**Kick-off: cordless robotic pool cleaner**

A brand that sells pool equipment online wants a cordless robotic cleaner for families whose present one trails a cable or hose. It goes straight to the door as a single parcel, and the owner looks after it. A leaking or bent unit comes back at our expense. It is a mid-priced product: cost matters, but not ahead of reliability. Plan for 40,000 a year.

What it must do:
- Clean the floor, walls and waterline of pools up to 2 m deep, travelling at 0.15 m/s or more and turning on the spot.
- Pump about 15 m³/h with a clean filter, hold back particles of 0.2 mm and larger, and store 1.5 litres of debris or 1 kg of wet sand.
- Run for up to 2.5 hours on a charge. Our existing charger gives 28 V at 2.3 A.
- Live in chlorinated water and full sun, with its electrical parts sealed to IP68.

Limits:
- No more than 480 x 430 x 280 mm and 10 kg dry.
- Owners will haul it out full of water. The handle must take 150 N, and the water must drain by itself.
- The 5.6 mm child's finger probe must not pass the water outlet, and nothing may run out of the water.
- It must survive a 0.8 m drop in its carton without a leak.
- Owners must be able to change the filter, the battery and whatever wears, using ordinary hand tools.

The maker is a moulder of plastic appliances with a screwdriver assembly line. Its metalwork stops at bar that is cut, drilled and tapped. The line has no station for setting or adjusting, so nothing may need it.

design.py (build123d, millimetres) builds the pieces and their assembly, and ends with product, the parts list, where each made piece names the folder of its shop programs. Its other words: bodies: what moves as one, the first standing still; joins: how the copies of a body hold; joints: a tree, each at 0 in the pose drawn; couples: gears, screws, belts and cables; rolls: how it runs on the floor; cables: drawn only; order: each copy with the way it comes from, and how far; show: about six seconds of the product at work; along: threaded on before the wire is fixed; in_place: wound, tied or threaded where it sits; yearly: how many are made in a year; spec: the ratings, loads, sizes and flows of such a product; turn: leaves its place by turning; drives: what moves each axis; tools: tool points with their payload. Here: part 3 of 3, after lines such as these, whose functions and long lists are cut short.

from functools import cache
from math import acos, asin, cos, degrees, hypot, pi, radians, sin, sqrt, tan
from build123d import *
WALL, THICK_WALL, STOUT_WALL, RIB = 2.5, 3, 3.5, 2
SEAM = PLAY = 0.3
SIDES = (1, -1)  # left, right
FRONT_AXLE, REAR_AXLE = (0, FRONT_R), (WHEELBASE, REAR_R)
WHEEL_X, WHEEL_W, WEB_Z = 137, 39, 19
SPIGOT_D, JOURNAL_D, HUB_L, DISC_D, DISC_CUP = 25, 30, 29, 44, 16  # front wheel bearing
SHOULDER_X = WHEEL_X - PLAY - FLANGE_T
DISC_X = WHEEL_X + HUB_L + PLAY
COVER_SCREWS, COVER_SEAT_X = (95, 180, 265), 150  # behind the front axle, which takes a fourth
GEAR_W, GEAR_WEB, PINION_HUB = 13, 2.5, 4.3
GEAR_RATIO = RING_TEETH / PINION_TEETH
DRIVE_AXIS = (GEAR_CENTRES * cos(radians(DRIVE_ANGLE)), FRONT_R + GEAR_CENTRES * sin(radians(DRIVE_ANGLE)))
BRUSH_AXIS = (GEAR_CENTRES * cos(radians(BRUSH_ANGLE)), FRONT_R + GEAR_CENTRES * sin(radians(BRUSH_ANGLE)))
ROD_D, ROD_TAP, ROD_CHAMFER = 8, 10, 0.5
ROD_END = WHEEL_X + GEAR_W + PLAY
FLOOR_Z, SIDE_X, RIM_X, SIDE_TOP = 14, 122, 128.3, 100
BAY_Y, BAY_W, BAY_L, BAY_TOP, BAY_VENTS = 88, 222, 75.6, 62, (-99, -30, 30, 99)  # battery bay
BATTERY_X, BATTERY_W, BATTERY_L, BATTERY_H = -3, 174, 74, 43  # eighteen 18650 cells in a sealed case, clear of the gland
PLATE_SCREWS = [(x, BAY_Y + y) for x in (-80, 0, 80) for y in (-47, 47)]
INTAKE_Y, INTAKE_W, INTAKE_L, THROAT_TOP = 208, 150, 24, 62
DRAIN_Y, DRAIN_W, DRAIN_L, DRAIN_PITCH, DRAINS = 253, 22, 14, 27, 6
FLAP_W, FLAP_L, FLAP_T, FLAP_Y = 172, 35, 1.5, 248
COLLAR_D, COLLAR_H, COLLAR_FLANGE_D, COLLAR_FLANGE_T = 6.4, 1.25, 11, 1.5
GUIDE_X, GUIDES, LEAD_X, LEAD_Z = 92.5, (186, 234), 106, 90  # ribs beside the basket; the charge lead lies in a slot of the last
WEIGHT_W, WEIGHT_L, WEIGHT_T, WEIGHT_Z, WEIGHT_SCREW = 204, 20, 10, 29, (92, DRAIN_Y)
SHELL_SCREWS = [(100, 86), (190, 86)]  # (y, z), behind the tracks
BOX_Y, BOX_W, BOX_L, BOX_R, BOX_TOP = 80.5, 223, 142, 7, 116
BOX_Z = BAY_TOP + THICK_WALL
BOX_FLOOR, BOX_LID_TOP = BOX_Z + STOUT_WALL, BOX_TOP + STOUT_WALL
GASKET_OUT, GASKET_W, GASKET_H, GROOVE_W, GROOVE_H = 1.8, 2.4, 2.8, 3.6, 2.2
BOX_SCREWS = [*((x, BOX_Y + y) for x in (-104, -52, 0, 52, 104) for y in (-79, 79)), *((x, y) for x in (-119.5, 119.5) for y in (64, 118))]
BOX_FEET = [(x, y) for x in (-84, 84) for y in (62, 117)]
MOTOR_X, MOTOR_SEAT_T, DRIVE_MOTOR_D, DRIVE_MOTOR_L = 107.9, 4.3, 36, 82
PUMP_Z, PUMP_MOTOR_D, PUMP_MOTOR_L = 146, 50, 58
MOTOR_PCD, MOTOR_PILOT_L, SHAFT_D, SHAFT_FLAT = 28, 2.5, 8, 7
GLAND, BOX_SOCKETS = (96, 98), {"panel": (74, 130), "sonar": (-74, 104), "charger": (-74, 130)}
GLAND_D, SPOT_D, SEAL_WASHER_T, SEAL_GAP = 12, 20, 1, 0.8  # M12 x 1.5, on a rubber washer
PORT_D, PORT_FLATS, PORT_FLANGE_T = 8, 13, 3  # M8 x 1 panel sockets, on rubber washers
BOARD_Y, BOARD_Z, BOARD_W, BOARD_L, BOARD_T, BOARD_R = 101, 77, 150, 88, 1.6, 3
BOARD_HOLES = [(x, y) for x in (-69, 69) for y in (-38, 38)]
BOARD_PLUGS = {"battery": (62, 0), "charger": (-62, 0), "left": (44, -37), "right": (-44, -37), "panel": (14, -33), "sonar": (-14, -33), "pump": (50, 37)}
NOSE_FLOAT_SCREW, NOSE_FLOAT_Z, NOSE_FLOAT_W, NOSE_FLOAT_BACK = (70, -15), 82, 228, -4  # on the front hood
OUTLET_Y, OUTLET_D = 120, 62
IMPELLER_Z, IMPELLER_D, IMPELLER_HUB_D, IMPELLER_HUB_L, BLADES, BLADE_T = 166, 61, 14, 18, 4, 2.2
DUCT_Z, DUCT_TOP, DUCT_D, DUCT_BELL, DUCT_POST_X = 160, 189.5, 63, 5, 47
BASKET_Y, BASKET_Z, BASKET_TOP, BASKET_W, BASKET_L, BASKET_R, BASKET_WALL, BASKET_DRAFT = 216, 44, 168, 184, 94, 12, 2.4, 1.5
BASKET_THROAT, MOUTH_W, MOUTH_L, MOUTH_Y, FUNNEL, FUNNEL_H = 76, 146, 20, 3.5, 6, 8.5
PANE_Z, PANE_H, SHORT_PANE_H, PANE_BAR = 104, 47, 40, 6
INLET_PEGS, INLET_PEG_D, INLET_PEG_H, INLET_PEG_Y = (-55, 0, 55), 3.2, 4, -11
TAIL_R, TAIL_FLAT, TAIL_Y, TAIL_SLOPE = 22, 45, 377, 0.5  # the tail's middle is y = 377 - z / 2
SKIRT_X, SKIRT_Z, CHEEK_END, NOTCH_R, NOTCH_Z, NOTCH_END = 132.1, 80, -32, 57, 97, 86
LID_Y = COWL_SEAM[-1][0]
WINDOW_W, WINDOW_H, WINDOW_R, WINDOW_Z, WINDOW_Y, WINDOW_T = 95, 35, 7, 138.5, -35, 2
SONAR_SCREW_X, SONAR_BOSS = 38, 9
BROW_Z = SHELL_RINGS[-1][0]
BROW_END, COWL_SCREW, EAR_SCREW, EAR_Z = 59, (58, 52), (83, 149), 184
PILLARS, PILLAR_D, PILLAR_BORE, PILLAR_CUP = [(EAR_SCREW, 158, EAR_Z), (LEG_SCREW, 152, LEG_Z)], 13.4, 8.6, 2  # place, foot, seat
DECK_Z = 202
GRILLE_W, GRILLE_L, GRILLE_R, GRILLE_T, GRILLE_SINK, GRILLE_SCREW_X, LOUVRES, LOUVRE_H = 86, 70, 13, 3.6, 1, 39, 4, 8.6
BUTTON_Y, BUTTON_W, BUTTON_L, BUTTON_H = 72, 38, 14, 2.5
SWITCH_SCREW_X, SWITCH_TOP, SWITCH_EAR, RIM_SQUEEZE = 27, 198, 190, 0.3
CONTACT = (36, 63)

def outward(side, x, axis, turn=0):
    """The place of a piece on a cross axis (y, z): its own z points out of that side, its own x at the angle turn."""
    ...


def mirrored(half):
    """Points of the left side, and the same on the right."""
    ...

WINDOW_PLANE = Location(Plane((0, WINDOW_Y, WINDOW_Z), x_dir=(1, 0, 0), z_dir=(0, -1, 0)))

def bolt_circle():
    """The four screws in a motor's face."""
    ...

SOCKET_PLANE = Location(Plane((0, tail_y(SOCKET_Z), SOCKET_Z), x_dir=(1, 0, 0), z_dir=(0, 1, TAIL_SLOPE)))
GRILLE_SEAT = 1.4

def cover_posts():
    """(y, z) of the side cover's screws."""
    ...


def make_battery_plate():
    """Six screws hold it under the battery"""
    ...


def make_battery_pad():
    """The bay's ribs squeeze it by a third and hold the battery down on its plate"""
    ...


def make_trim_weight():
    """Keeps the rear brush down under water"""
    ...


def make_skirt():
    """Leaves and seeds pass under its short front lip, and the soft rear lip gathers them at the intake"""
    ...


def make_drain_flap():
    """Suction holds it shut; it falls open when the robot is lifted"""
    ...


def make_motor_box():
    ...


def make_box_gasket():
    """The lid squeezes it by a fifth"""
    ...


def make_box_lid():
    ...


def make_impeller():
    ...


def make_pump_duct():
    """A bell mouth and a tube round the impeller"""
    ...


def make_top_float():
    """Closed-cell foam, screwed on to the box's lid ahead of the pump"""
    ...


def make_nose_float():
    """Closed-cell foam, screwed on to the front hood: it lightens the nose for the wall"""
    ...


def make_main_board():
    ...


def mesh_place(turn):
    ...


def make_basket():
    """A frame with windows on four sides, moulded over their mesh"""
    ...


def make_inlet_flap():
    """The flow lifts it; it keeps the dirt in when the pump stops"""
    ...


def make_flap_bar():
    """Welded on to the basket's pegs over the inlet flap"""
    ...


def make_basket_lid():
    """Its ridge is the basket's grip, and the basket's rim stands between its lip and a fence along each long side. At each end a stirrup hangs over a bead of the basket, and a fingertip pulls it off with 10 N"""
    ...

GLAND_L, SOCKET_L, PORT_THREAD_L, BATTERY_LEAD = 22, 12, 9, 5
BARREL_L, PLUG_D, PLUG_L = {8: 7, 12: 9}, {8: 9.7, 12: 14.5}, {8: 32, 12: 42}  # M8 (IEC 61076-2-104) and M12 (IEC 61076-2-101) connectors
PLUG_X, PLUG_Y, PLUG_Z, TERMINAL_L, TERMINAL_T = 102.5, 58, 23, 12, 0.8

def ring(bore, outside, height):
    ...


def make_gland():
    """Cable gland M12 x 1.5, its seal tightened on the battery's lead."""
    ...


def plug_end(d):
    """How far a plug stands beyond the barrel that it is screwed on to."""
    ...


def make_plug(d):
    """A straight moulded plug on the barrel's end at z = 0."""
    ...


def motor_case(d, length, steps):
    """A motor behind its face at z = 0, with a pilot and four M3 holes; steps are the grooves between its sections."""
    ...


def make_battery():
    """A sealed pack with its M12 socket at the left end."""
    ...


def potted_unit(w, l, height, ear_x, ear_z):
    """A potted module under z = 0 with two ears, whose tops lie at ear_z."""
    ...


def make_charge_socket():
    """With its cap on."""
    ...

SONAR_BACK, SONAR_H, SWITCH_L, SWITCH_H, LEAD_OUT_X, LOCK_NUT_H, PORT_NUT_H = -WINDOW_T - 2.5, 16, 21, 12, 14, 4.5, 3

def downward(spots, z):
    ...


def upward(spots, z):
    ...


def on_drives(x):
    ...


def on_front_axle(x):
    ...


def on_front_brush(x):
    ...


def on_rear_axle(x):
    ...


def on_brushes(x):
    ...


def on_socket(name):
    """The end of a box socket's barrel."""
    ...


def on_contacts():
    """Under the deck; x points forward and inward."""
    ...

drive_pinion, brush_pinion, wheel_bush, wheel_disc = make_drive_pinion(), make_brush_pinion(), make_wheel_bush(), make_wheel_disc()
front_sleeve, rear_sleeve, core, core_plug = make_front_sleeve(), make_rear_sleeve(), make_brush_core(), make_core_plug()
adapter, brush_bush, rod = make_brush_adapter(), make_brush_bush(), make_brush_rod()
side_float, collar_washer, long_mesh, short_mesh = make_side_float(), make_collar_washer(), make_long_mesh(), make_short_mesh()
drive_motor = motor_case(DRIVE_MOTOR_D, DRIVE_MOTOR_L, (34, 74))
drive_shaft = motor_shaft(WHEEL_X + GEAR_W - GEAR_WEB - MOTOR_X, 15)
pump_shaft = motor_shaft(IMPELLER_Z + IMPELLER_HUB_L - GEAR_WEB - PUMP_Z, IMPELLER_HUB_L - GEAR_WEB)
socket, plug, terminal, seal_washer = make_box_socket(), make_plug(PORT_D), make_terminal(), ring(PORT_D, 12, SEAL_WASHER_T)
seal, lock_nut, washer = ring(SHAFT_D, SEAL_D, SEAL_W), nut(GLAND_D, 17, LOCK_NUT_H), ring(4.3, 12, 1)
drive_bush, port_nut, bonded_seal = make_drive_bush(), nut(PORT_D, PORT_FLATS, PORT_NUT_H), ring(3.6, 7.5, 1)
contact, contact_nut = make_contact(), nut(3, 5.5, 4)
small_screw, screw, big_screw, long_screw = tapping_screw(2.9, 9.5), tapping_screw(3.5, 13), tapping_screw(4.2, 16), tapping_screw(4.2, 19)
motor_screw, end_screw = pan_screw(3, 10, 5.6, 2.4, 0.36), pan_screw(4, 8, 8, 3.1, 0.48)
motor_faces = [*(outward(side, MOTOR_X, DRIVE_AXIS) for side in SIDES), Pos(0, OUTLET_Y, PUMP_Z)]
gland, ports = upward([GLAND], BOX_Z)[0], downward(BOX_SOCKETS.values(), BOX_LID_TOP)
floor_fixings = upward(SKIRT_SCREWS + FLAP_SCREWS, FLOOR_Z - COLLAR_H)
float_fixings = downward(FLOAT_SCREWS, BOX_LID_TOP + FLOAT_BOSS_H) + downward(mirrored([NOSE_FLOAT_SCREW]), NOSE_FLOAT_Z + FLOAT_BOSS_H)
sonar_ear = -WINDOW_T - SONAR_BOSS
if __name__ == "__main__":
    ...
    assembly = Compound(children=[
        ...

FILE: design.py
        *[place * brush_pinion for place in on_front_brush(WHEEL_X)],  # Brush pinion
        *[place * front_sleeve for place in on_front_brush(0)],  # Front sleeve
        *[place * rear_sleeve for place in on_rear_axle(0)],  # Rear sleeve
        *[place * core for place in on_brushes(0)],  # Brush core
        *[place * core_plug for place in on_brushes(0)],  # Core plug
        *[place * adapter for place in on_brushes(WHEEL_X)],  # Brush adapter
        *[outward(side, SHOULDER_X, at) * brush_bush for at in (BRUSH_AXIS, REAR_AXLE) for side in SIDES],  # Brush bush
        *[place * rod for place in on_brushes(0)[::2]],  # Brush rod
        *[place * washer for place in on_brushes(ROD_END)],  # Rod washer
        *[place * end_screw for place in on_brushes(ROD_END + 1)],  # Rod screw
        make_motor_box(),  # Motor box-1
        Pos(0, 0, BOX_TOP - GROOVE_H) * make_box_gasket(),  # Box gasket-1
        make_box_lid(),  # Box lid-1
        Pos(0, BOARD_Y, BOARD_Z) * make_main_board(),  # Main board-1
        *[place * drive_motor for place in motor_faces[:2]],  # Drive motor
        *[place * drive_shaft for place in on_drives(MOTOR_X)],  # Drive shaft
        motor_faces[2] * motor_case(PUMP_MOTOR_D, PUMP_MOTOR_L, (8, 50)),  # Pump motor-1
        motor_faces[2] * pump_shaft,  # Pump shaft-1
        *[place * Pos(0, 0, MOTOR_PILOT_L) * seal for place in motor_faces],  # Shaft seal
        *[place * Pos(*at, MOTOR_SEAT_T) * bonded_seal for place in motor_faces for at in bolt_circle()],  # Bonded seal
        *[place * Pos(*at, MOTOR_SEAT_T + 1) * motor_screw for place in motor_faces for at in bolt_circle()],  # Motor screw
        Pos(0, OUTLET_Y, IMPELLER_Z) * make_impeller(),  # Impeller-1
        *[place * end_screw for place in [*on_drives(WHEEL_X + GEAR_W), Pos(0, OUTLET_Y, IMPELLER_Z + IMPELLER_HUB_L)]],  # Shaft screw
        Pos(0, OUTLET_Y, DUCT_Z) * make_pump_duct(),  # Pump duct-1
        Pos(0, 0, BOX_LID_TOP) * make_top_float(),  # Top float-1
        Pos(0, 0, NOSE_FLOAT_Z) * make_nose_float(),  # Nose float-1
        *[place * washer for place in float_fixings],  # Float washer
        *[place * Pos(0, 0, 1) * screw for place in float_fixings],  # Float screw
        gland * ring(GLAND_D, 16, SEAL_WASHER_T),  # Gland washer-1
        gland * Pos(0, 0, SEAL_GAP) * make_gland(),  # Gland-1
        gland * Pos(0, 0, -WALL - LOCK_NUT_H) * lock_nut,  # Gland nut-1
        *[place * seal_washer for place in ports],  # Seal washer
        *[place * Pos(0, 0, SEAL_GAP) * socket for place in ports[:2]],  # Signal socket
        ports[2] * Pos(0, 0, SEAL_GAP) * socket,  # Power socket-1
        *[place * Pos(0, 0, -STOUT_WALL - PORT_NUT_H) * port_nut for place in ports],  # Port nut
        *[on_socket(name) * plug for name in ("panel", "sonar")],  # Signal plug
        on_socket("charger") * plug,  # Charge plug-1
        Pos(0, BAY_Y, FLOOR_Z) * make_battery(),  # Battery-1
        Pos(PLUG_X, PLUG_Y + BARREL_L[12], PLUG_Z) * Rot(-90, 0, 0) * make_plug(12),  # Battery plug-1
        Pos(0, BAY_Y, FLOOR_Z + BATTERY_H) * make_battery_pad(),  # Battery pad-1
        Pos(0, BAY_Y, FLOOR_Z) * make_battery_plate(),  # Battery plate-1
        Pos(0, INTAKE_Y, FLOOR_Z) * make_skirt(),  # Skirt-1
        Pos(0, FLAP_Y, FLOOR_Z - FLAP_T) * make_drain_flap(),  # Drain flap-1
        Pos(0, DRAIN_Y, WEIGHT_Z) * make_trim_weight(),  # Trim weight-1
        *[place * long_screw for place in downward(mirrored([WEIGHT_SCREW]), WEIGHT_Z + WEIGHT_T)],  # Weight screw
        make_basket(),  # Basket-1
        *[mesh_place(turn) * long_mesh for turn in (0, 180)],  # Long mesh
        *[mesh_place(turn) * short_mesh for turn in (90, 270)],  # Short mesh
        Pos(0, INTAKE_Y, BASKET_THROAT) * make_inlet_flap(),  # Inlet flap-1
        Pos(0, INTAKE_Y + INLET_PEG_Y, BASKET_THROAT + FLAP_T) * make_flap_bar(),  # Flap bar-1
        Pos(0, BASKET_Y, BASKET_TOP) * make_basket_lid(),  # Basket lid-1
        WINDOW_PLANE * Pos(0, 0, SONAR_BACK) * potted_unit(64, 24, SONAR_H, SONAR_SCREW_X, sonar_ear - SONAR_BACK),  # Sonar-1
        Pos(0, BUTTON_Y, SWITCH_TOP) * potted_unit(45, SWITCH_L, SWITCH_H, SWITCH_SCREW_X, SWITCH_EAR - SWITCH_TOP),  # Switch-1
        *[place * contact for place in downward(mirrored([CONTACT]), DECK_Z)],  # Water contact
        *[place * terminal for place in on_contacts()],  # Ring terminal
        *[place * Pos(0, 0, TERMINAL_T) * contact_nut for place in on_contacts()],  # Contact nut
        SOCKET_PLANE * make_charge_socket(),  # Charge socket-1
        SOCKET_PLANE * Pos(0, 0, -WALL - LOCK_NUT_H) * lock_nut,  # Socket nut-1
        *[place * screw for place in downward(BOX_SCREWS, BOX_LID_TOP)],  # Box screw
        *[place * screw for place in upward(BOX_FEET, BAY_TOP)],  # Foot screw
        *[place * screw for place in upward(PLATE_SCREWS, FLOOR_Z - WALL)],  # Plate screw
        *[place * collar_washer for place in floor_fixings],  # Collar washer
        *[place * Pos(0, 0, COLLAR_FLANGE_T) * screw for place in floor_fixings],  # Floor screw
        *[place * screw for place in downward(mirrored([(DUCT_POST_X, OUTLET_Y)]), DUCT_Z + WALL - 0.1)],  # Duct screw
        *[place * screw for place in upward(mirrored([COWL_SCREW]), BROW_Z - WALL) + [spot for at, _, seat in PILLARS for spot in upward(mirrored([at]), seat - THICK_WALL)]],  # Cowl screw
        *[outward(side, SKIRT_X + 0.05, at) * screw for side in SIDES for at in SHELL_SCREWS],  # Shell screw
        *[place * long_screw for place in on_front_axle(DISC_X - DISC_CUP + 2 * WALL)],  # Disc screw
        *[outward(side, COVER_SEAT_X + WALL, at) * big_screw for side in SIDES for at in cover_posts()],  # Cover screw
        *[place * small_screw for place in downward([(x, BOARD_Y + y) for x, y in BOARD_HOLES], BOARD_Z + BOARD_T)],  # Board screw
        *[place * small_screw for place in upward(mirrored([(SWITCH_SCREW_X, BUTTON_Y)]), SWITCH_EAR - RIB)],  # Switch screw
        *[WINDOW_PLANE * place * small_screw for place in upward(mirrored([(SONAR_SCREW_X, 0)]), sonar_ear - RIB)],  # Sonar screw
        *[place * small_screw for place in downward(mirrored([(GRILLE_SCREW_X, OUTLET_Y)]), DECK_Z - GRILLE_SINK + GRILLE_SEAT)],  # Outlet screw
    ])


TEAL, SLATE, DARK, WHITE = "#43b3a2 plastic", "#474c55 plastic", "#2b2e33 plastic", "white plastic"
UP, DOWN, AHEAD, ASTERN, ACROSS = [0, 0, 1], [0, 0, -1], [0, -1, 0], [0, 1, 0], [1, 0, 0]
HANDS = [("left", 1, 1), ("right", -1, 2)]  # name, side, number of its copies


def made(name, material, finish, **more):
    return {name: {"folder": name.lower().replace(" ", "_"), "material": material, "finish": finish, **more}}


def stainless(standard, *names):
    return {name: {"bought": standard, "material": "stainless steel 316", "finish": "stainless steel"} for name in names}


def thread(male, d, pitch, z0, z1, at=(0, 0)):
    return {"male": male, "d": d, "pitch": pitch, "from": [*at, z0], "to": [*at, z1]}


def copies(name, *numbers):
    return [f"{name}-{n}" for n in numbers]


def every(name, count):
    return copies(name, *range(1, count + 1))


def put(names, way, travel):
    return {"put": [names] if isinstance(names, str) else names, "from": way, "travel": travel}


def from_sides(name, travel, each=1):
    """The left copies go in from the left, the right ones from the right."""
    return [put(copies(name, *range(n * each - each + 1, n * each + 1)), [side, 0, 0], travel) for _, side, n in HANDS]


def from_ends(name, travel):
    """The same for a piece that both rollers have at each end."""
    return [put(copies(name, n, n + 2), [side, 0, 0], travel) for _, side, n in HANDS]


def roller_half(n):
    """Sleeve, core and plug of one of the four halves."""
    return [f"Front sleeve-{n}" if n < 3 else f"Rear sleeve-{n - 2}", f"Brush core-{n}", f"Core plug-{n}"]


def rod_parts(n):
    return [f"Brush rod-{n}", *copies("Rod washer", 2 * n - 1, 2 * n), *copies("Rod screw", 2 * n - 1, 2 * n)]


def hinge(name, side, axis):
    return {"name": name, "type": "hinge", "on": "frame", "moves": name, "at": [side * (WHEEL_X + GEAR_W / 2), *axis], "axis": ACROSS}


def lead(d, *points):
    return {"d": d, "finish": "black rubber", "through": [["frame", list(at), list(way)] for at, way in points]}


def plug_on_board(name):
    x, y = BOARD_PLUGS[name]
    return (x, BOARD_Y + y, BOARD_Z + BOARD_T), DOWN


def into_plug(name):
    x, y, top = (on_socket(name) * Pos(0, 0, plug_end(PORT_D))).position
    return [((x, y, top + 8), DOWN), ((x, y, top), DOWN)]


def under_socket(name):
    return (*BOX_SOCKETS[name], BOX_LID_TOP + SEAL_GAP - SOCKET_L), DOWN


GEARMOTOR = "brushless gear motor 36 mm, 21.6 V 12 W, 27:1, 120 rpm, 0.6 N m (1.2 peak), with Hall sensors"
PUMP_MOTOR = "brushless motor 50 mm, 21.6 V 45 W, 2700 rpm, 0.13 N m (0.15 peak), with Hall sensors and two ball bearings"
# Both motors are ordered with a long stainless shaft and a pilot that fits the seal's bore.
FACE_THREADS = [thread(False, 3, 0.5, 0, -8, at) for at in bolt_circle()]
DRIVE_END, PUMP_END = WHEEL_X + GEAR_W - GEAR_WEB - MOTOR_X, IMPELLER_Z + IMPELLER_HUB_L - GEAR_WEB - PUMP_Z
MOTOR_BACK = MOTOR_X - DRIVE_MOTOR_L
SOCKET_THREADS = [thread(True, PORT_D, 1, 0, -PORT_THREAD_L), thread(True, PORT_D, 1, PORT_FLANGE_T, PORT_FLANGE_T + BARREL_L[PORT_D])]
BATTERY_THREAD = {"male": True, "d": 12, "pitch": 1, **{end: [PLUG_X, PLUG_Y - BAY_Y + y, PLUG_Z - FLOOR_Z] for end, y in (("from", 0), ("to", BARREL_L[12]))}}
SOCKET_END = tuple((SOCKET_PLANE * Pos(0, 0, -16)).position)

product = {
    "name": "Cordless robotic pool cleaner",
    "yearly": 40000,
    "pieces": {
        **made("Chassis", "ABS", DARK), **made("Shell", "ASA", TEAL), **made("Tail", "ASA", TEAL), **made("Cowl", "PC-ABS", SLATE), **made("Handle liner", "PC-ABS", SLATE),
        **made("Lid", "PC", "#9a979e plastic"), **made("Lid cap", "PC", "clear"), **made("Cap base", "PC", "#9a979e plastic"), **made("Window", "PC", "#262426 plastic"),
        **made("Outlet cover", "ASA", "#666b74 plastic"), **made("Button", "silicone", "#5a5f68 rubber"),
        **made("Track", "rubber EPDM", "#2e2d30 rubber"), **made("Side cover", "ASA", TEAL), **made("Inlay", "ASA", "black plastic"), **made("Side float", "foam", "dark grey foam"),
        **made("Front wheel", "acetal (POM)", DARK), **made("Rear wheel", "acetal (POM)", DARK), **made("Wheel bush", "HDPE", WHITE), **made("Wheel disc", "PA6-GF30", DARK),
        **made("Drive pinion", "acetal (POM)", WHITE), **made("Brush pinion", "acetal (POM)", WHITE), **made("Drive bush", "HDPE", WHITE),
        **made("Front sleeve", "rubber EPDM", "#262527 rubber"), **made("Rear sleeve", "rubber EPDM", "#262527 rubber"),
        **made("Brush core", "ABS", DARK), **made("Core plug", "acetal (POM)", DARK), **made("Brush adapter", "acetal (POM)", DARK), **made("Brush bush", "HDPE", WHITE),
        **made("Brush rod", "stainless steel 316", "stainless steel", threads=[thread(False, 4, 0.7, way * ROD_END, way * (ROD_END - ROD_TAP)) for way in SIDES]),
        **made("Motor box", "PC-ABS", DARK), **made("Box lid", "PC-ABS", DARK), **made("Box gasket", "silicone", "red rubber"), **made("Main board", "FR4", "green"),
        **made("Impeller", "PA6-GF30", DARK), **made("Pump duct", "ABS", DARK), **made("Top float", "foam", "dark grey foam"), **made("Nose float", "foam", "dark grey foam"),
        **made("Battery plate", "ABS", DARK), **made("Battery pad", "foam", "black foam"), **made("Collar washer", "acetal (POM)", DARK), **made("Skirt", "TPE", "black rubber"), **made("Drain flap", "rubber EPDM", "black rubber"),
        **made("Basket", "PP", "light grey plastic"), **made("Basket lid", "PP", "light grey plastic"), **made("Long mesh", "PP", WHITE), **made("Short mesh", "PP", WHITE),
        **made("Trim weight", "stainless steel 316", "stainless steel"), **made("Inlet flap", "silicone", "white rubber"), **made("Flap bar", "PP", "light grey plastic"),
        "Drive motor": {"bought": GEARMOTOR, "finish": "steel", "material": "steel", "grams": 440, "threads": FACE_THREADS},
        "Drive shaft": {"bought": GEARMOTOR, "finish": "stainless steel", "material": "stainless steel 316", "grams": 22, "threads": [thread(False, 4, 0.7, DRIVE_END, DRIVE_END - 10)]},
        "Pump motor": {"bought": PUMP_MOTOR, "finish": "black paint", "material": "steel", "grams": 620, "threads": FACE_THREADS},
        "Pump shaft": {"bought": PUMP_MOTOR, "finish": "stainless steel", "material": "stainless steel 316", "grams": 20, "threads": [thread(False, 4, 0.7, PUMP_END, PUMP_END - 10)]},
        "Shaft seal": {"bought": "radial lip seal 8 x 16 x 5, FKM, stainless spring", "finish": "brown rubber", "material": "rubber FKM", "grams": 2},
        "Gland": {"bought": "GLAND M12", "finish": "black plastic", "material": "PA6"},
        **{name: {"bought": "lock nut M12 x 1.5, polyamide", "finish": "black plastic", "material": "PA6", "grams": 1, "threads": [thread(False, 12, 1.5, 0, LOCK_NUT_H)]} for name in ("Gland nut", "Socket nut")},
        "Port nut": {"bought": "lock nut M8 x 1, 13 across flats, A4", "finish": "stainless steel", "material": "stainless steel 316", "grams": 2.3, "threads": [thread(False, PORT_D, 1, 0, PORT_NUT_H)]},
        **{name: {"bought": f"sealing washer {size} x 1, EPDM", "finish": "black rubber", "material": "rubber EPDM", "grams": 0.1} for name, size in (("Gland washer", "12 x 16"), ("Seal washer", "8 x 12"))},

        "Bonded seal": {"bought": "bonded sealing washer 3.6 x 7.5 x 1, A4 with EPDM lip", "finish": "stainless steel", "material": "stainless steel 316", "grams": 0.2},
        **{name: {"bought": f"M8 panel socket, {kind}, potted, IP68", "finish": "black plastic", "material": "PA6", "grams": 5, "threads": SOCKET_THREADS}
           for name, kind in (("Signal socket", "B-coded, 5 poles"), ("Power socket", "3 poles, 4 A"))},
        **{name: {"bought": f"M{d} plug, {kind}, moulded on its lead, IP68", "finish": "black plastic", "material": "PA6", "grams": grams, "threads": [thread(False, d, 1, 0, 1.5 - BARREL_L[d])]}
           for name, d, kind, grams in (("Signal plug", PORT_D, "B-coded, 5 poles", 5), ("Charge plug", PORT_D, "3 poles, 4 A", 5), ("Battery plug", 12, "A-coded, 5 poles, 8 A on pairs of poles", 14))},
        "Ring terminal": {"bought": "ring terminal M3, tinned, sealed crimp", "finish": "tin", "material": "copper", "grams": 0.5},
        "Battery": {"bought": "lithium-ion battery pack 21.6 V 7.8 Ah (6S3P 18650), IPX8, with protection circuit, fuse and thermistor", "finish": "#30507a plastic", "material": "PC-ABS", "grams": 1200, "threads": [BATTERY_THREAD]},
        "Sonar": {"bought": "potted underwater ultrasonic sensor, 3.3 V 0.1 W, IP68", "finish": "black plastic", "material": "ABS", "grams": 40},
        "Switch": {"bought": "potted push switch with RGB status lamp, 3.3 V, IP68", "finish": "black plastic", "material": "ABS", "grams": 16},
        "Charge socket": {"bought": "waterproof DC charge socket M12 with cap, 28 V 3 A, IP68", "finish": "black plastic", "material": "PA6", "grams": 8, "threads": [thread(True, 12, 1.5, 0, -11)]},
        **{name: {"bought": "washer DIN 9021 M4, A4", "finish": "stainless steel", "material": "stainless steel 316", "grams": 0.8} for name in ("Rod washer", "Float washer")},
        **{name: {"bought": "pan head screw M4x8, A4, with locking patch", "finish": "stainless steel", "material": "stainless steel 316", "grams": 1.6, "threads": [thread(True, 4, 0.7, 0, -8)]} for name in ("Rod screw", "Shaft screw")},
        **stainless("ISO7380 M3x8", "Water contact"), **stainless("ISO10511 M3", "Contact nut"),
        "Motor screw": {"bought": "pan head screw M3x10, A4, with locking patch", "finish": "stainless steel", "material": "stainless steel 316", "grams": 0.9, "threads": [thread(True, 3, 0.5, 0, -10)]},
        **stainless("TAPPING 3.5x13", "Box screw", "Foot screw", "Plate screw", "Floor screw", "Duct screw", "Cowl screw", "Shell screw", "Float screw"),
        **stainless("TAPPING 4.2x16", "Cover screw"), **stainless("TAPPING 4.2x19", "Disc screw", "Weight screw"),
        **stainless("TAPPING 2.9x9.5", "Board screw", "Switch screw", "Sonar screw", "Outlet screw"),
    },
    "bodies": {
        "frame": ["Chassis-1"],
        **{f"{hand} wheel": [f"Front wheel-{n}"] for hand, _, n in HANDS},
        **{f"{hand} pinion": [f"Drive shaft-{n}", f"Drive pinion-{n}", f"Shaft screw-{n}"] for hand, _, n in HANDS},
        # Each rod floats in both halves of its roller; it is listed with the left half
        **{f"{hand} front brush": [*roller_half(n), f"Brush adapter-{n}", f"Brush pinion-{n}", *(rod_parts(1) if n == 1 else [])] for hand, _, n in HANDS},
        **{f"{hand} rear brush": [*roller_half(n + 2), f"Brush adapter-{n + 2}", f"Rear wheel-{n}", *(rod_parts(2) if n == 1 else [])] for hand, _, n in HANDS},
        "impeller": ["Pump shaft-1", "Impeller-1", "Shaft screw-3"],
    },
    "joins": [
        ["Lid cap-1", "Cap base-1", "weld"], ["Cap base-1", "Lid-1", "weld"], ["Handle liner-1", "Cowl-1", "weld"], ["Tail-1", "Shell-1", "weld"], ["Lid-1", "Tail-1", "snap"], ["Lid-1", "Cowl-1", "snap"], ["Window-1", "Shell-1", "glue"],
        ["Basket lid-1", "Basket-1", "snap"], ["Basket-1", "Chassis-1", "rests"], ["Flap bar-1", "Basket-1", "weld"], ["Battery pad-1", "Battery-1", "glue"],
        *(["Basket-1", mesh, "overmould"] for mesh in every("Long mesh", 2) + every("Short mesh", 2)),
        *([f"{name}-{n}", f"Side cover-{n}", how] for name, how in (("Inlay", "snap"), ("Side float", "press")) for n in (1, 2)),
        *([f"Shaft seal-{n}", "Motor box-1" if n < 3 else "Box lid-1", "press"] for n in (1, 2, 3)),
        *([bush, "Chassis-1", "press"] for bush in every("Brush bush", 4) + every("Drive bush", 2)),
        *([part, f"Brush core-{n}", "press"] for n in (1, 2, 3, 4) for part in roller_half(n)[::2]),
    ],
    "joints": [
        *(hinge(f"{hand} {name}", side, axis) for hand, side, _ in HANDS for name, axis in (("wheel", FRONT_AXLE), ("pinion", DRIVE_AXIS), ("front brush", BRUSH_AXIS), ("rear brush", REAR_AXLE))),
        {"name": "impeller", "type": "hinge", "on": "frame", "moves": "impeller", "at": [0, OUTLET_Y, IMPELLER_Z], "axis": UP},
    ],
    "couples": [couple for hand, _, n in HANDS for couple in (
        {"follows": f"{hand} pinion", "drive": f"{hand} wheel", "ratio": GEAR_RATIO, "between": [f"Drive pinion-{n}", f"Front wheel-{n}"]},
        {"follows": f"{hand} front brush", "drive": f"{hand} wheel", "ratio": GEAR_RATIO, "between": [f"Brush pinion-{n}", f"Front wheel-{n}"]},
        {"follows": f"{hand} rear brush", "drive": f"{hand} wheel", "between": [f"Rear wheel-{n}", f"Front wheel-{n}"], "belt": f"Track-{n}"})],
    "drives": [
        *({"joint": f"{hand} wheel", "by": [f"Drive motor-{n}", f"Drive shaft-{n}"], "rated": 2.3, "peak": 4.5, "speed": 166} for hand, _, n in HANDS),
        {"joint": "impeller", "by": ["Pump motor-1", "Pump shaft-1"], "rated": 0.13, "peak": 0.15, "speed": 16200},
    ],
    "tools": [{"on": "Basket-1", "at": [0, BASKET_Y, PANE_Z], "payload_kg": 1}],
    # Rails: battery 21.6 V, 3.3 A running and 5.5 A at most, through its own protection, the 7.5 A fuse F1 and the main switch Q3; behind Q3, 3.3 V 0.5 A from the regulator U5.
    # The button or the charger closes Q3 and the controller holds it; switched off, the pack feeds nothing.
    # Charger 28 V 2.3 A: socket, fuse F2, surge clamp and the charge controller U9, which gives 2.35 A and then 25.2 V. A diode keeps the socket dead when unplugged.
    # Left and right gearmotors (0.6 A, limited to 1.2 A by a shunt): bridges U1, U2 (2.5 A) on J3, J4. Pump motor (2.1 A, limited to 2.5 A): bridge U3 (8 A) on J7. Each lead has three phases and five Hall wires.
    # Battery lead: J1, both poles and the thermistor. Charge lead: J2, both poles. Sonar: 3.3 V and serial, J6. Switch lead: button, lamp and both water contacts, J5.
    # The button, or dry contacts, put all three bridges to sleep in hardware; the controller's firmware is left out
    # The leads of the box's lid are long enough to lay it beside the open box, and the battery's has a loop that lets the pack drop out.
    # The charge plug passes the tail's hole and the socket's nut; the battery lead's crimped contacts pass the gland before they click into their housing.
    "cables": [
        lead(BATTERY_LEAD, ((PLUG_X, PLUG_Y + BARREL_L[12] + plug_end(12), PLUG_Z), ASTERN), ((105, 119, 39.5), UP), ((107.6, 101, 56), AHEAD), ((101, 76, 56), [-0.35, -1, 0]), ((93, 62, 41.5), [-0.2, 0, -1]),
             ((91.6, 79, 24.5), ASTERN), ((*GLAND, BOX_Z - SEAL_GAP - GLAND_L), UP), ((*GLAND, BOX_Z + 18), UP), ((79, 99.5, 99), [-1, 0, 0]), plug_on_board("battery")),
        lead(4, (SOCKET_END, [0, -1, -TAIL_SLOPE]), ((-24, 282, 100), [-1, 0, 0]), ((-82, 282, 96), [-1, 0, 0]), ((-LEAD_X, 256, LEAD_Z), AHEAD), ((-LEAD_X, GUIDES[-1] - 6, LEAD_Z), AHEAD),
             ((-104, 184, 112), [0, -1, 1]), ((-103, 148, 140), [0, -1, 0.8]), ((-101, 131, 165), UP), ((-87.5, 130, 179), ACROSS), *into_plug("charger")),
        lead(4, ((LEAD_OUT_X, BUTTON_Y + 4, SWITCH_TOP - SWITCH_H), DOWN), ((27, 83, 171), [0.8, 0.6, 0]), ((58, 97, 158), [0.6, 0.1, -0.8]), ((84, 102, 128), [1, 0.3, 0]), ((101, 116, 150), [0, 0.3, 1]),
             ((87, 125, 178), [-1, 0.5, 0]), *into_plug("panel")),
        lead(4, ((-LEAD_OUT_X, WINDOW_Y - SONAR_BACK + SONAR_H, WINDOW_Z), ASTERN), ((-LEAD_OUT_X, -1, 153), UP), ((-LEAD_OUT_X, 26, 181.3), ASTERN), ((-34, 66, 181.3), [-1, 0.6, 0]), ((-78, 64, 182), [-1, 0, 0]),
             ((-94, 82, 182), ASTERN), ((-83, 99, 178), [0.8, 0.5, -0.4]), *into_plug("sonar")),
        *(lead(1.6, (tuple((place * Pos(TERMINAL_L, 0, 1.8)).position), [-side, -1, 0]), ((side * 20.5, 51.5, 196), [-side, 0, -0.2]), ((side * LEAD_OUT_X, BUTTON_Y - SWITCH_L / 2, 193), ASTERN)) for place, side in zip(on_contacts(), SIDES)),
        lead(3, under_socket("panel"), ((63, 126, 97), [-1, -0.4, 0]), ((36, 108, 100), AHEAD), ((54, 80, 104), AHEAD), ((38, 66, 105), [-1, 0, 0]), plug_on_board("panel")),
        lead(3, under_socket("sonar"), ((-85, 102, 97), [-1, -0.2, 0]), ((-98, 86, 100), AHEAD), ((-80, 70, 104), ACROSS), ((-36, 67, 105), ACROSS), plug_on_board("sonar")),
        lead(3, under_socket("charger"), ((-85, 123, 97), [-1, -0.3, 0]), ((-100, 133, 100), ASTERN), ((-88, 144, 103), ACROSS), ((-48, 140, 103), [1, -0.2, 0]), ((-34, 118, 100), AHEAD), ((-49, 102, 97), [-1, -0.1, 0]), plug_on_board("charger")),
        *(lead(3.5, ((side * MOTOR_BACK, DRIVE_AXIS[0], DRIVE_AXIS[1] + 9), [-side, 0, 0]), ((side * 13, DRIVE_AXIS[0] + 13, DRIVE_AXIS[1] + 9), ASTERN), ((side * 29, 60, DRIVE_AXIS[1] + 9), [side, 0.15, 0]), plug_on_board(hand)) for hand, side, _ in HANDS),
        lead(3.5, ((21.5, OUTLET_Y + 13, 99), [0.96, 0.27, 0]), ((48, 141, 104), ACROSS), ((86, 142, 104), ACROSS), ((102, 126, 100), AHEAD), ((86, 112, 94), [-1, 0, 0]), ((62, 113, 92), [-1, 0.2, 0]), ((50, 126, 92), ASTERN), plug_on_board("pump")),
    ],
    "order": [
        {"group": "box lid", "steps": [
            {"put": ["Box lid-1"]}, put(["Pump motor-1", "Pump shaft-1"], DOWN, 70), *(put(copies(name, 9, 10, 11, 12), UP, 15) for name in ("Bonded seal", "Motor screw")), put("Shaft seal-3", UP, 40),
            put(every("Seal washer", 3), UP, 10), put([*every("Signal socket", 2), "Power socket-1"], UP, 20), put(every("Port nut", 3), DOWN, 15)]},
        {"group": "motor unit", "steps": [
            {"put": ["Motor box-1"]},
            *({"put": [f"Drive motor-{n}", f"Drive shaft-{n}"], "path": [[-side * (DRIVE_END + 2), 0, 0], [0, 0, 60]]} for _, side, n in HANDS),
            *from_sides("Bonded seal", 15, 4), *from_sides("Motor screw", 15, 4), *from_sides("Shaft seal", 45),
            put("Gland washer-1", DOWN, 10), put("Gland-1", DOWN, 15), put("Gland nut-1", UP, 60), put("Main board-1", UP, 50), put(every("Board screw", 4), UP, 50),
            put("Box gasket-1", UP, 10), put("@box lid", UP, 40), put(every("Box screw", len(BOX_SCREWS)), UP, 20),
            put("Impeller-1", UP, 25), put("Shaft screw-3", UP, 15), put("Pump duct-1", UP, 40), put(every("Duct screw", 2), UP, 20),
            put("Top float-1", UP, 70), put(every("Float washer", 4), UP, 50), put(every("Float screw", 4), UP, 60)]},
        {"group": "window", "steps": [{"put": ["Window-1"]}, put("Sonar-1", ASTERN, 20), put(every("Sonar screw", 2), ASTERN, 20)]},
        {"group": "cowl", "steps": [
            {"put": ["Cowl-1"]}, put("Handle liner-1", AHEAD, 60), put(every("Water contact", 2), UP, 15), put(every("Ring terminal", 2), DOWN, 15), put(every("Contact nut", 2), DOWN, 15),
            put("Button-1", DOWN, 20), put("Switch-1", DOWN, 20), put(every("Switch screw", 2), DOWN, 15)]},
        {"group": "body", "steps": [
            {"put": ["Shell-1"]}, put("Tail-1", ASTERN, 60), put("@window", AHEAD, 30), put("Charge socket-1", [0, 1, TAIL_SLOPE], 25), put("Socket nut-1", [0, -1, -TAIL_SLOPE], 20),
            put("@cowl", UP, 60), put(every("Cowl screw", 6), DOWN, 75)]},
        *({"group": f"brush half {n}", "steps": [{"put": [f"Brush core-{n}"]}, put(f"Core plug-{n}", [-side, 0, 0], 20), put(roller_half(n)[0], [side, 0, 0], 125)]} for n, side in enumerate(SIDES * 2, 1)),
        {"group": "filter", "steps": [
            {"put": every("Long mesh", 2) + every("Short mesh", 2)}, put("Basket-1", DOWN, 130), put("Inlet flap-1", UP, 100), put("Flap bar-1", UP, 100), put("Basket lid-1", UP, 40)]},
        *({"group": f"{hand} cover", "steps": [{"put": [f"Side cover-{n}"]}, put(f"Side float-{n}", [-side, 0, 0], 35)]} for hand, side, n in HANDS),
        {"group": "lid", "steps": [{"put": ["Lid-1"]}, put("Cap base-1", UP, 10), put("Lid cap-1", UP, 10)]},
        {"put": ["Chassis-1"]}, put(["Skirt-1", "Drain flap-1"], DOWN, 15), put(every("Collar washer", 7), DOWN, 15), put(every("Floor screw", 7), DOWN, 20),
        put("Trim weight-1", UP, 80), put(every("Weight screw", 2), UP, 80), put("@motor unit", UP, 70), put(every("Foot screw", 4), DOWN, 60), *from_sides("Drive bush", 35), *from_ends("Brush bush", 25),
        put("Nose float-1", UP, 100), put(copies("Float washer", 5, 6), UP, 40), put(copies("Float screw", 5, 6), UP, 50),
        *(put(f"@brush half {n}", DOWN, 80) for n in (1, 2, 3, 4)), *from_ends("Brush adapter", 55), put(every("Brush rod", 2), ACROSS, 310),
        # The body is held above the chassis while its three leads are plugged in
        put([*every("Signal plug", 2), "Charge plug-1"], UP, 15),
        {"put": ["@body"], "turn": {"at": [0, -60, 78], "axis": ACROSS, "angle": 4}, "path": [[0, -32, 8], [0, 0, 200]]}, *from_sides("Shell screw", 20, 2),
        *from_sides("Drive pinion", 25), *from_sides("Shaft screw", 15), *from_sides("Brush pinion", 20), *from_sides("Rear wheel", 20), *from_ends("Rod washer", 35), *from_ends("Rod screw", 35),
        *from_sides("Wheel bush", 40), *from_sides("Front wheel", 40), *from_sides("Wheel disc", 30),
        {"put": every("Track", 2), "in_place": "wound"},  # each is an endless loop that is stretched over its wheels from the side
        *(put(f"@{hand} cover", [side, 0, 0], 45) for hand, side, _ in HANDS), *from_sides("Disc screw", 60), *from_sides("Cover screw", 60, 3), *from_sides("Inlay", 20),
        {"group": "battery", "steps": [{"put": ["Battery-1"]}, put("Battery pad-1", UP, 10), put("Battery plug-1", ASTERN, 15)]}, put("@battery", DOWN, 55), put("Battery plate-1", DOWN, 15), put(every("Plate screw", 6), DOWN, 20),
        put("Outlet cover-1", UP, 15), put(every("Outlet screw", 2), UP, 15), put("@filter", UP, 170),
        {"put": ["@lid"], "turn": {"at": [0, LID_Y + SEAM, DECK_Z], "axis": ACROSS, "angle": 10}, "path": [[0, 0, 70]]},
    ],
    "rolls": {"along": AHEAD, "wheels": [[f"{hand} rear brush", f"Rear sleeve-{n}"] for hand, _, n in HANDS], "driven_by": "left rear brush"},
    "show": [
        {"move": {"impeller": 720}, "seconds": 1, "steady": True},
        {"move": {"impeller": 3600, "left wheel": 360, "right wheel": 360}, "seconds": 2.5, "steady": True},
        {"move": {"impeller": 4320}, "seconds": 0.5, "steady": True},
        {"move": {"impeller": 6480, "left wheel": 60, "right wheel": 60}, "seconds": 2, "steady": True},
    ],
    "spec": {"size": [384, 424, 250], "grams": 8700, "volts": 21.6, "watts": 65, "ip": 68, "run_hours": 2.5,
             "loads": [{"on": "Cowl-1", "newtons": 150, "way": [0, -1, 1], "at": [0, -30, 235]}]},  # lifted by its handle, full of water
}
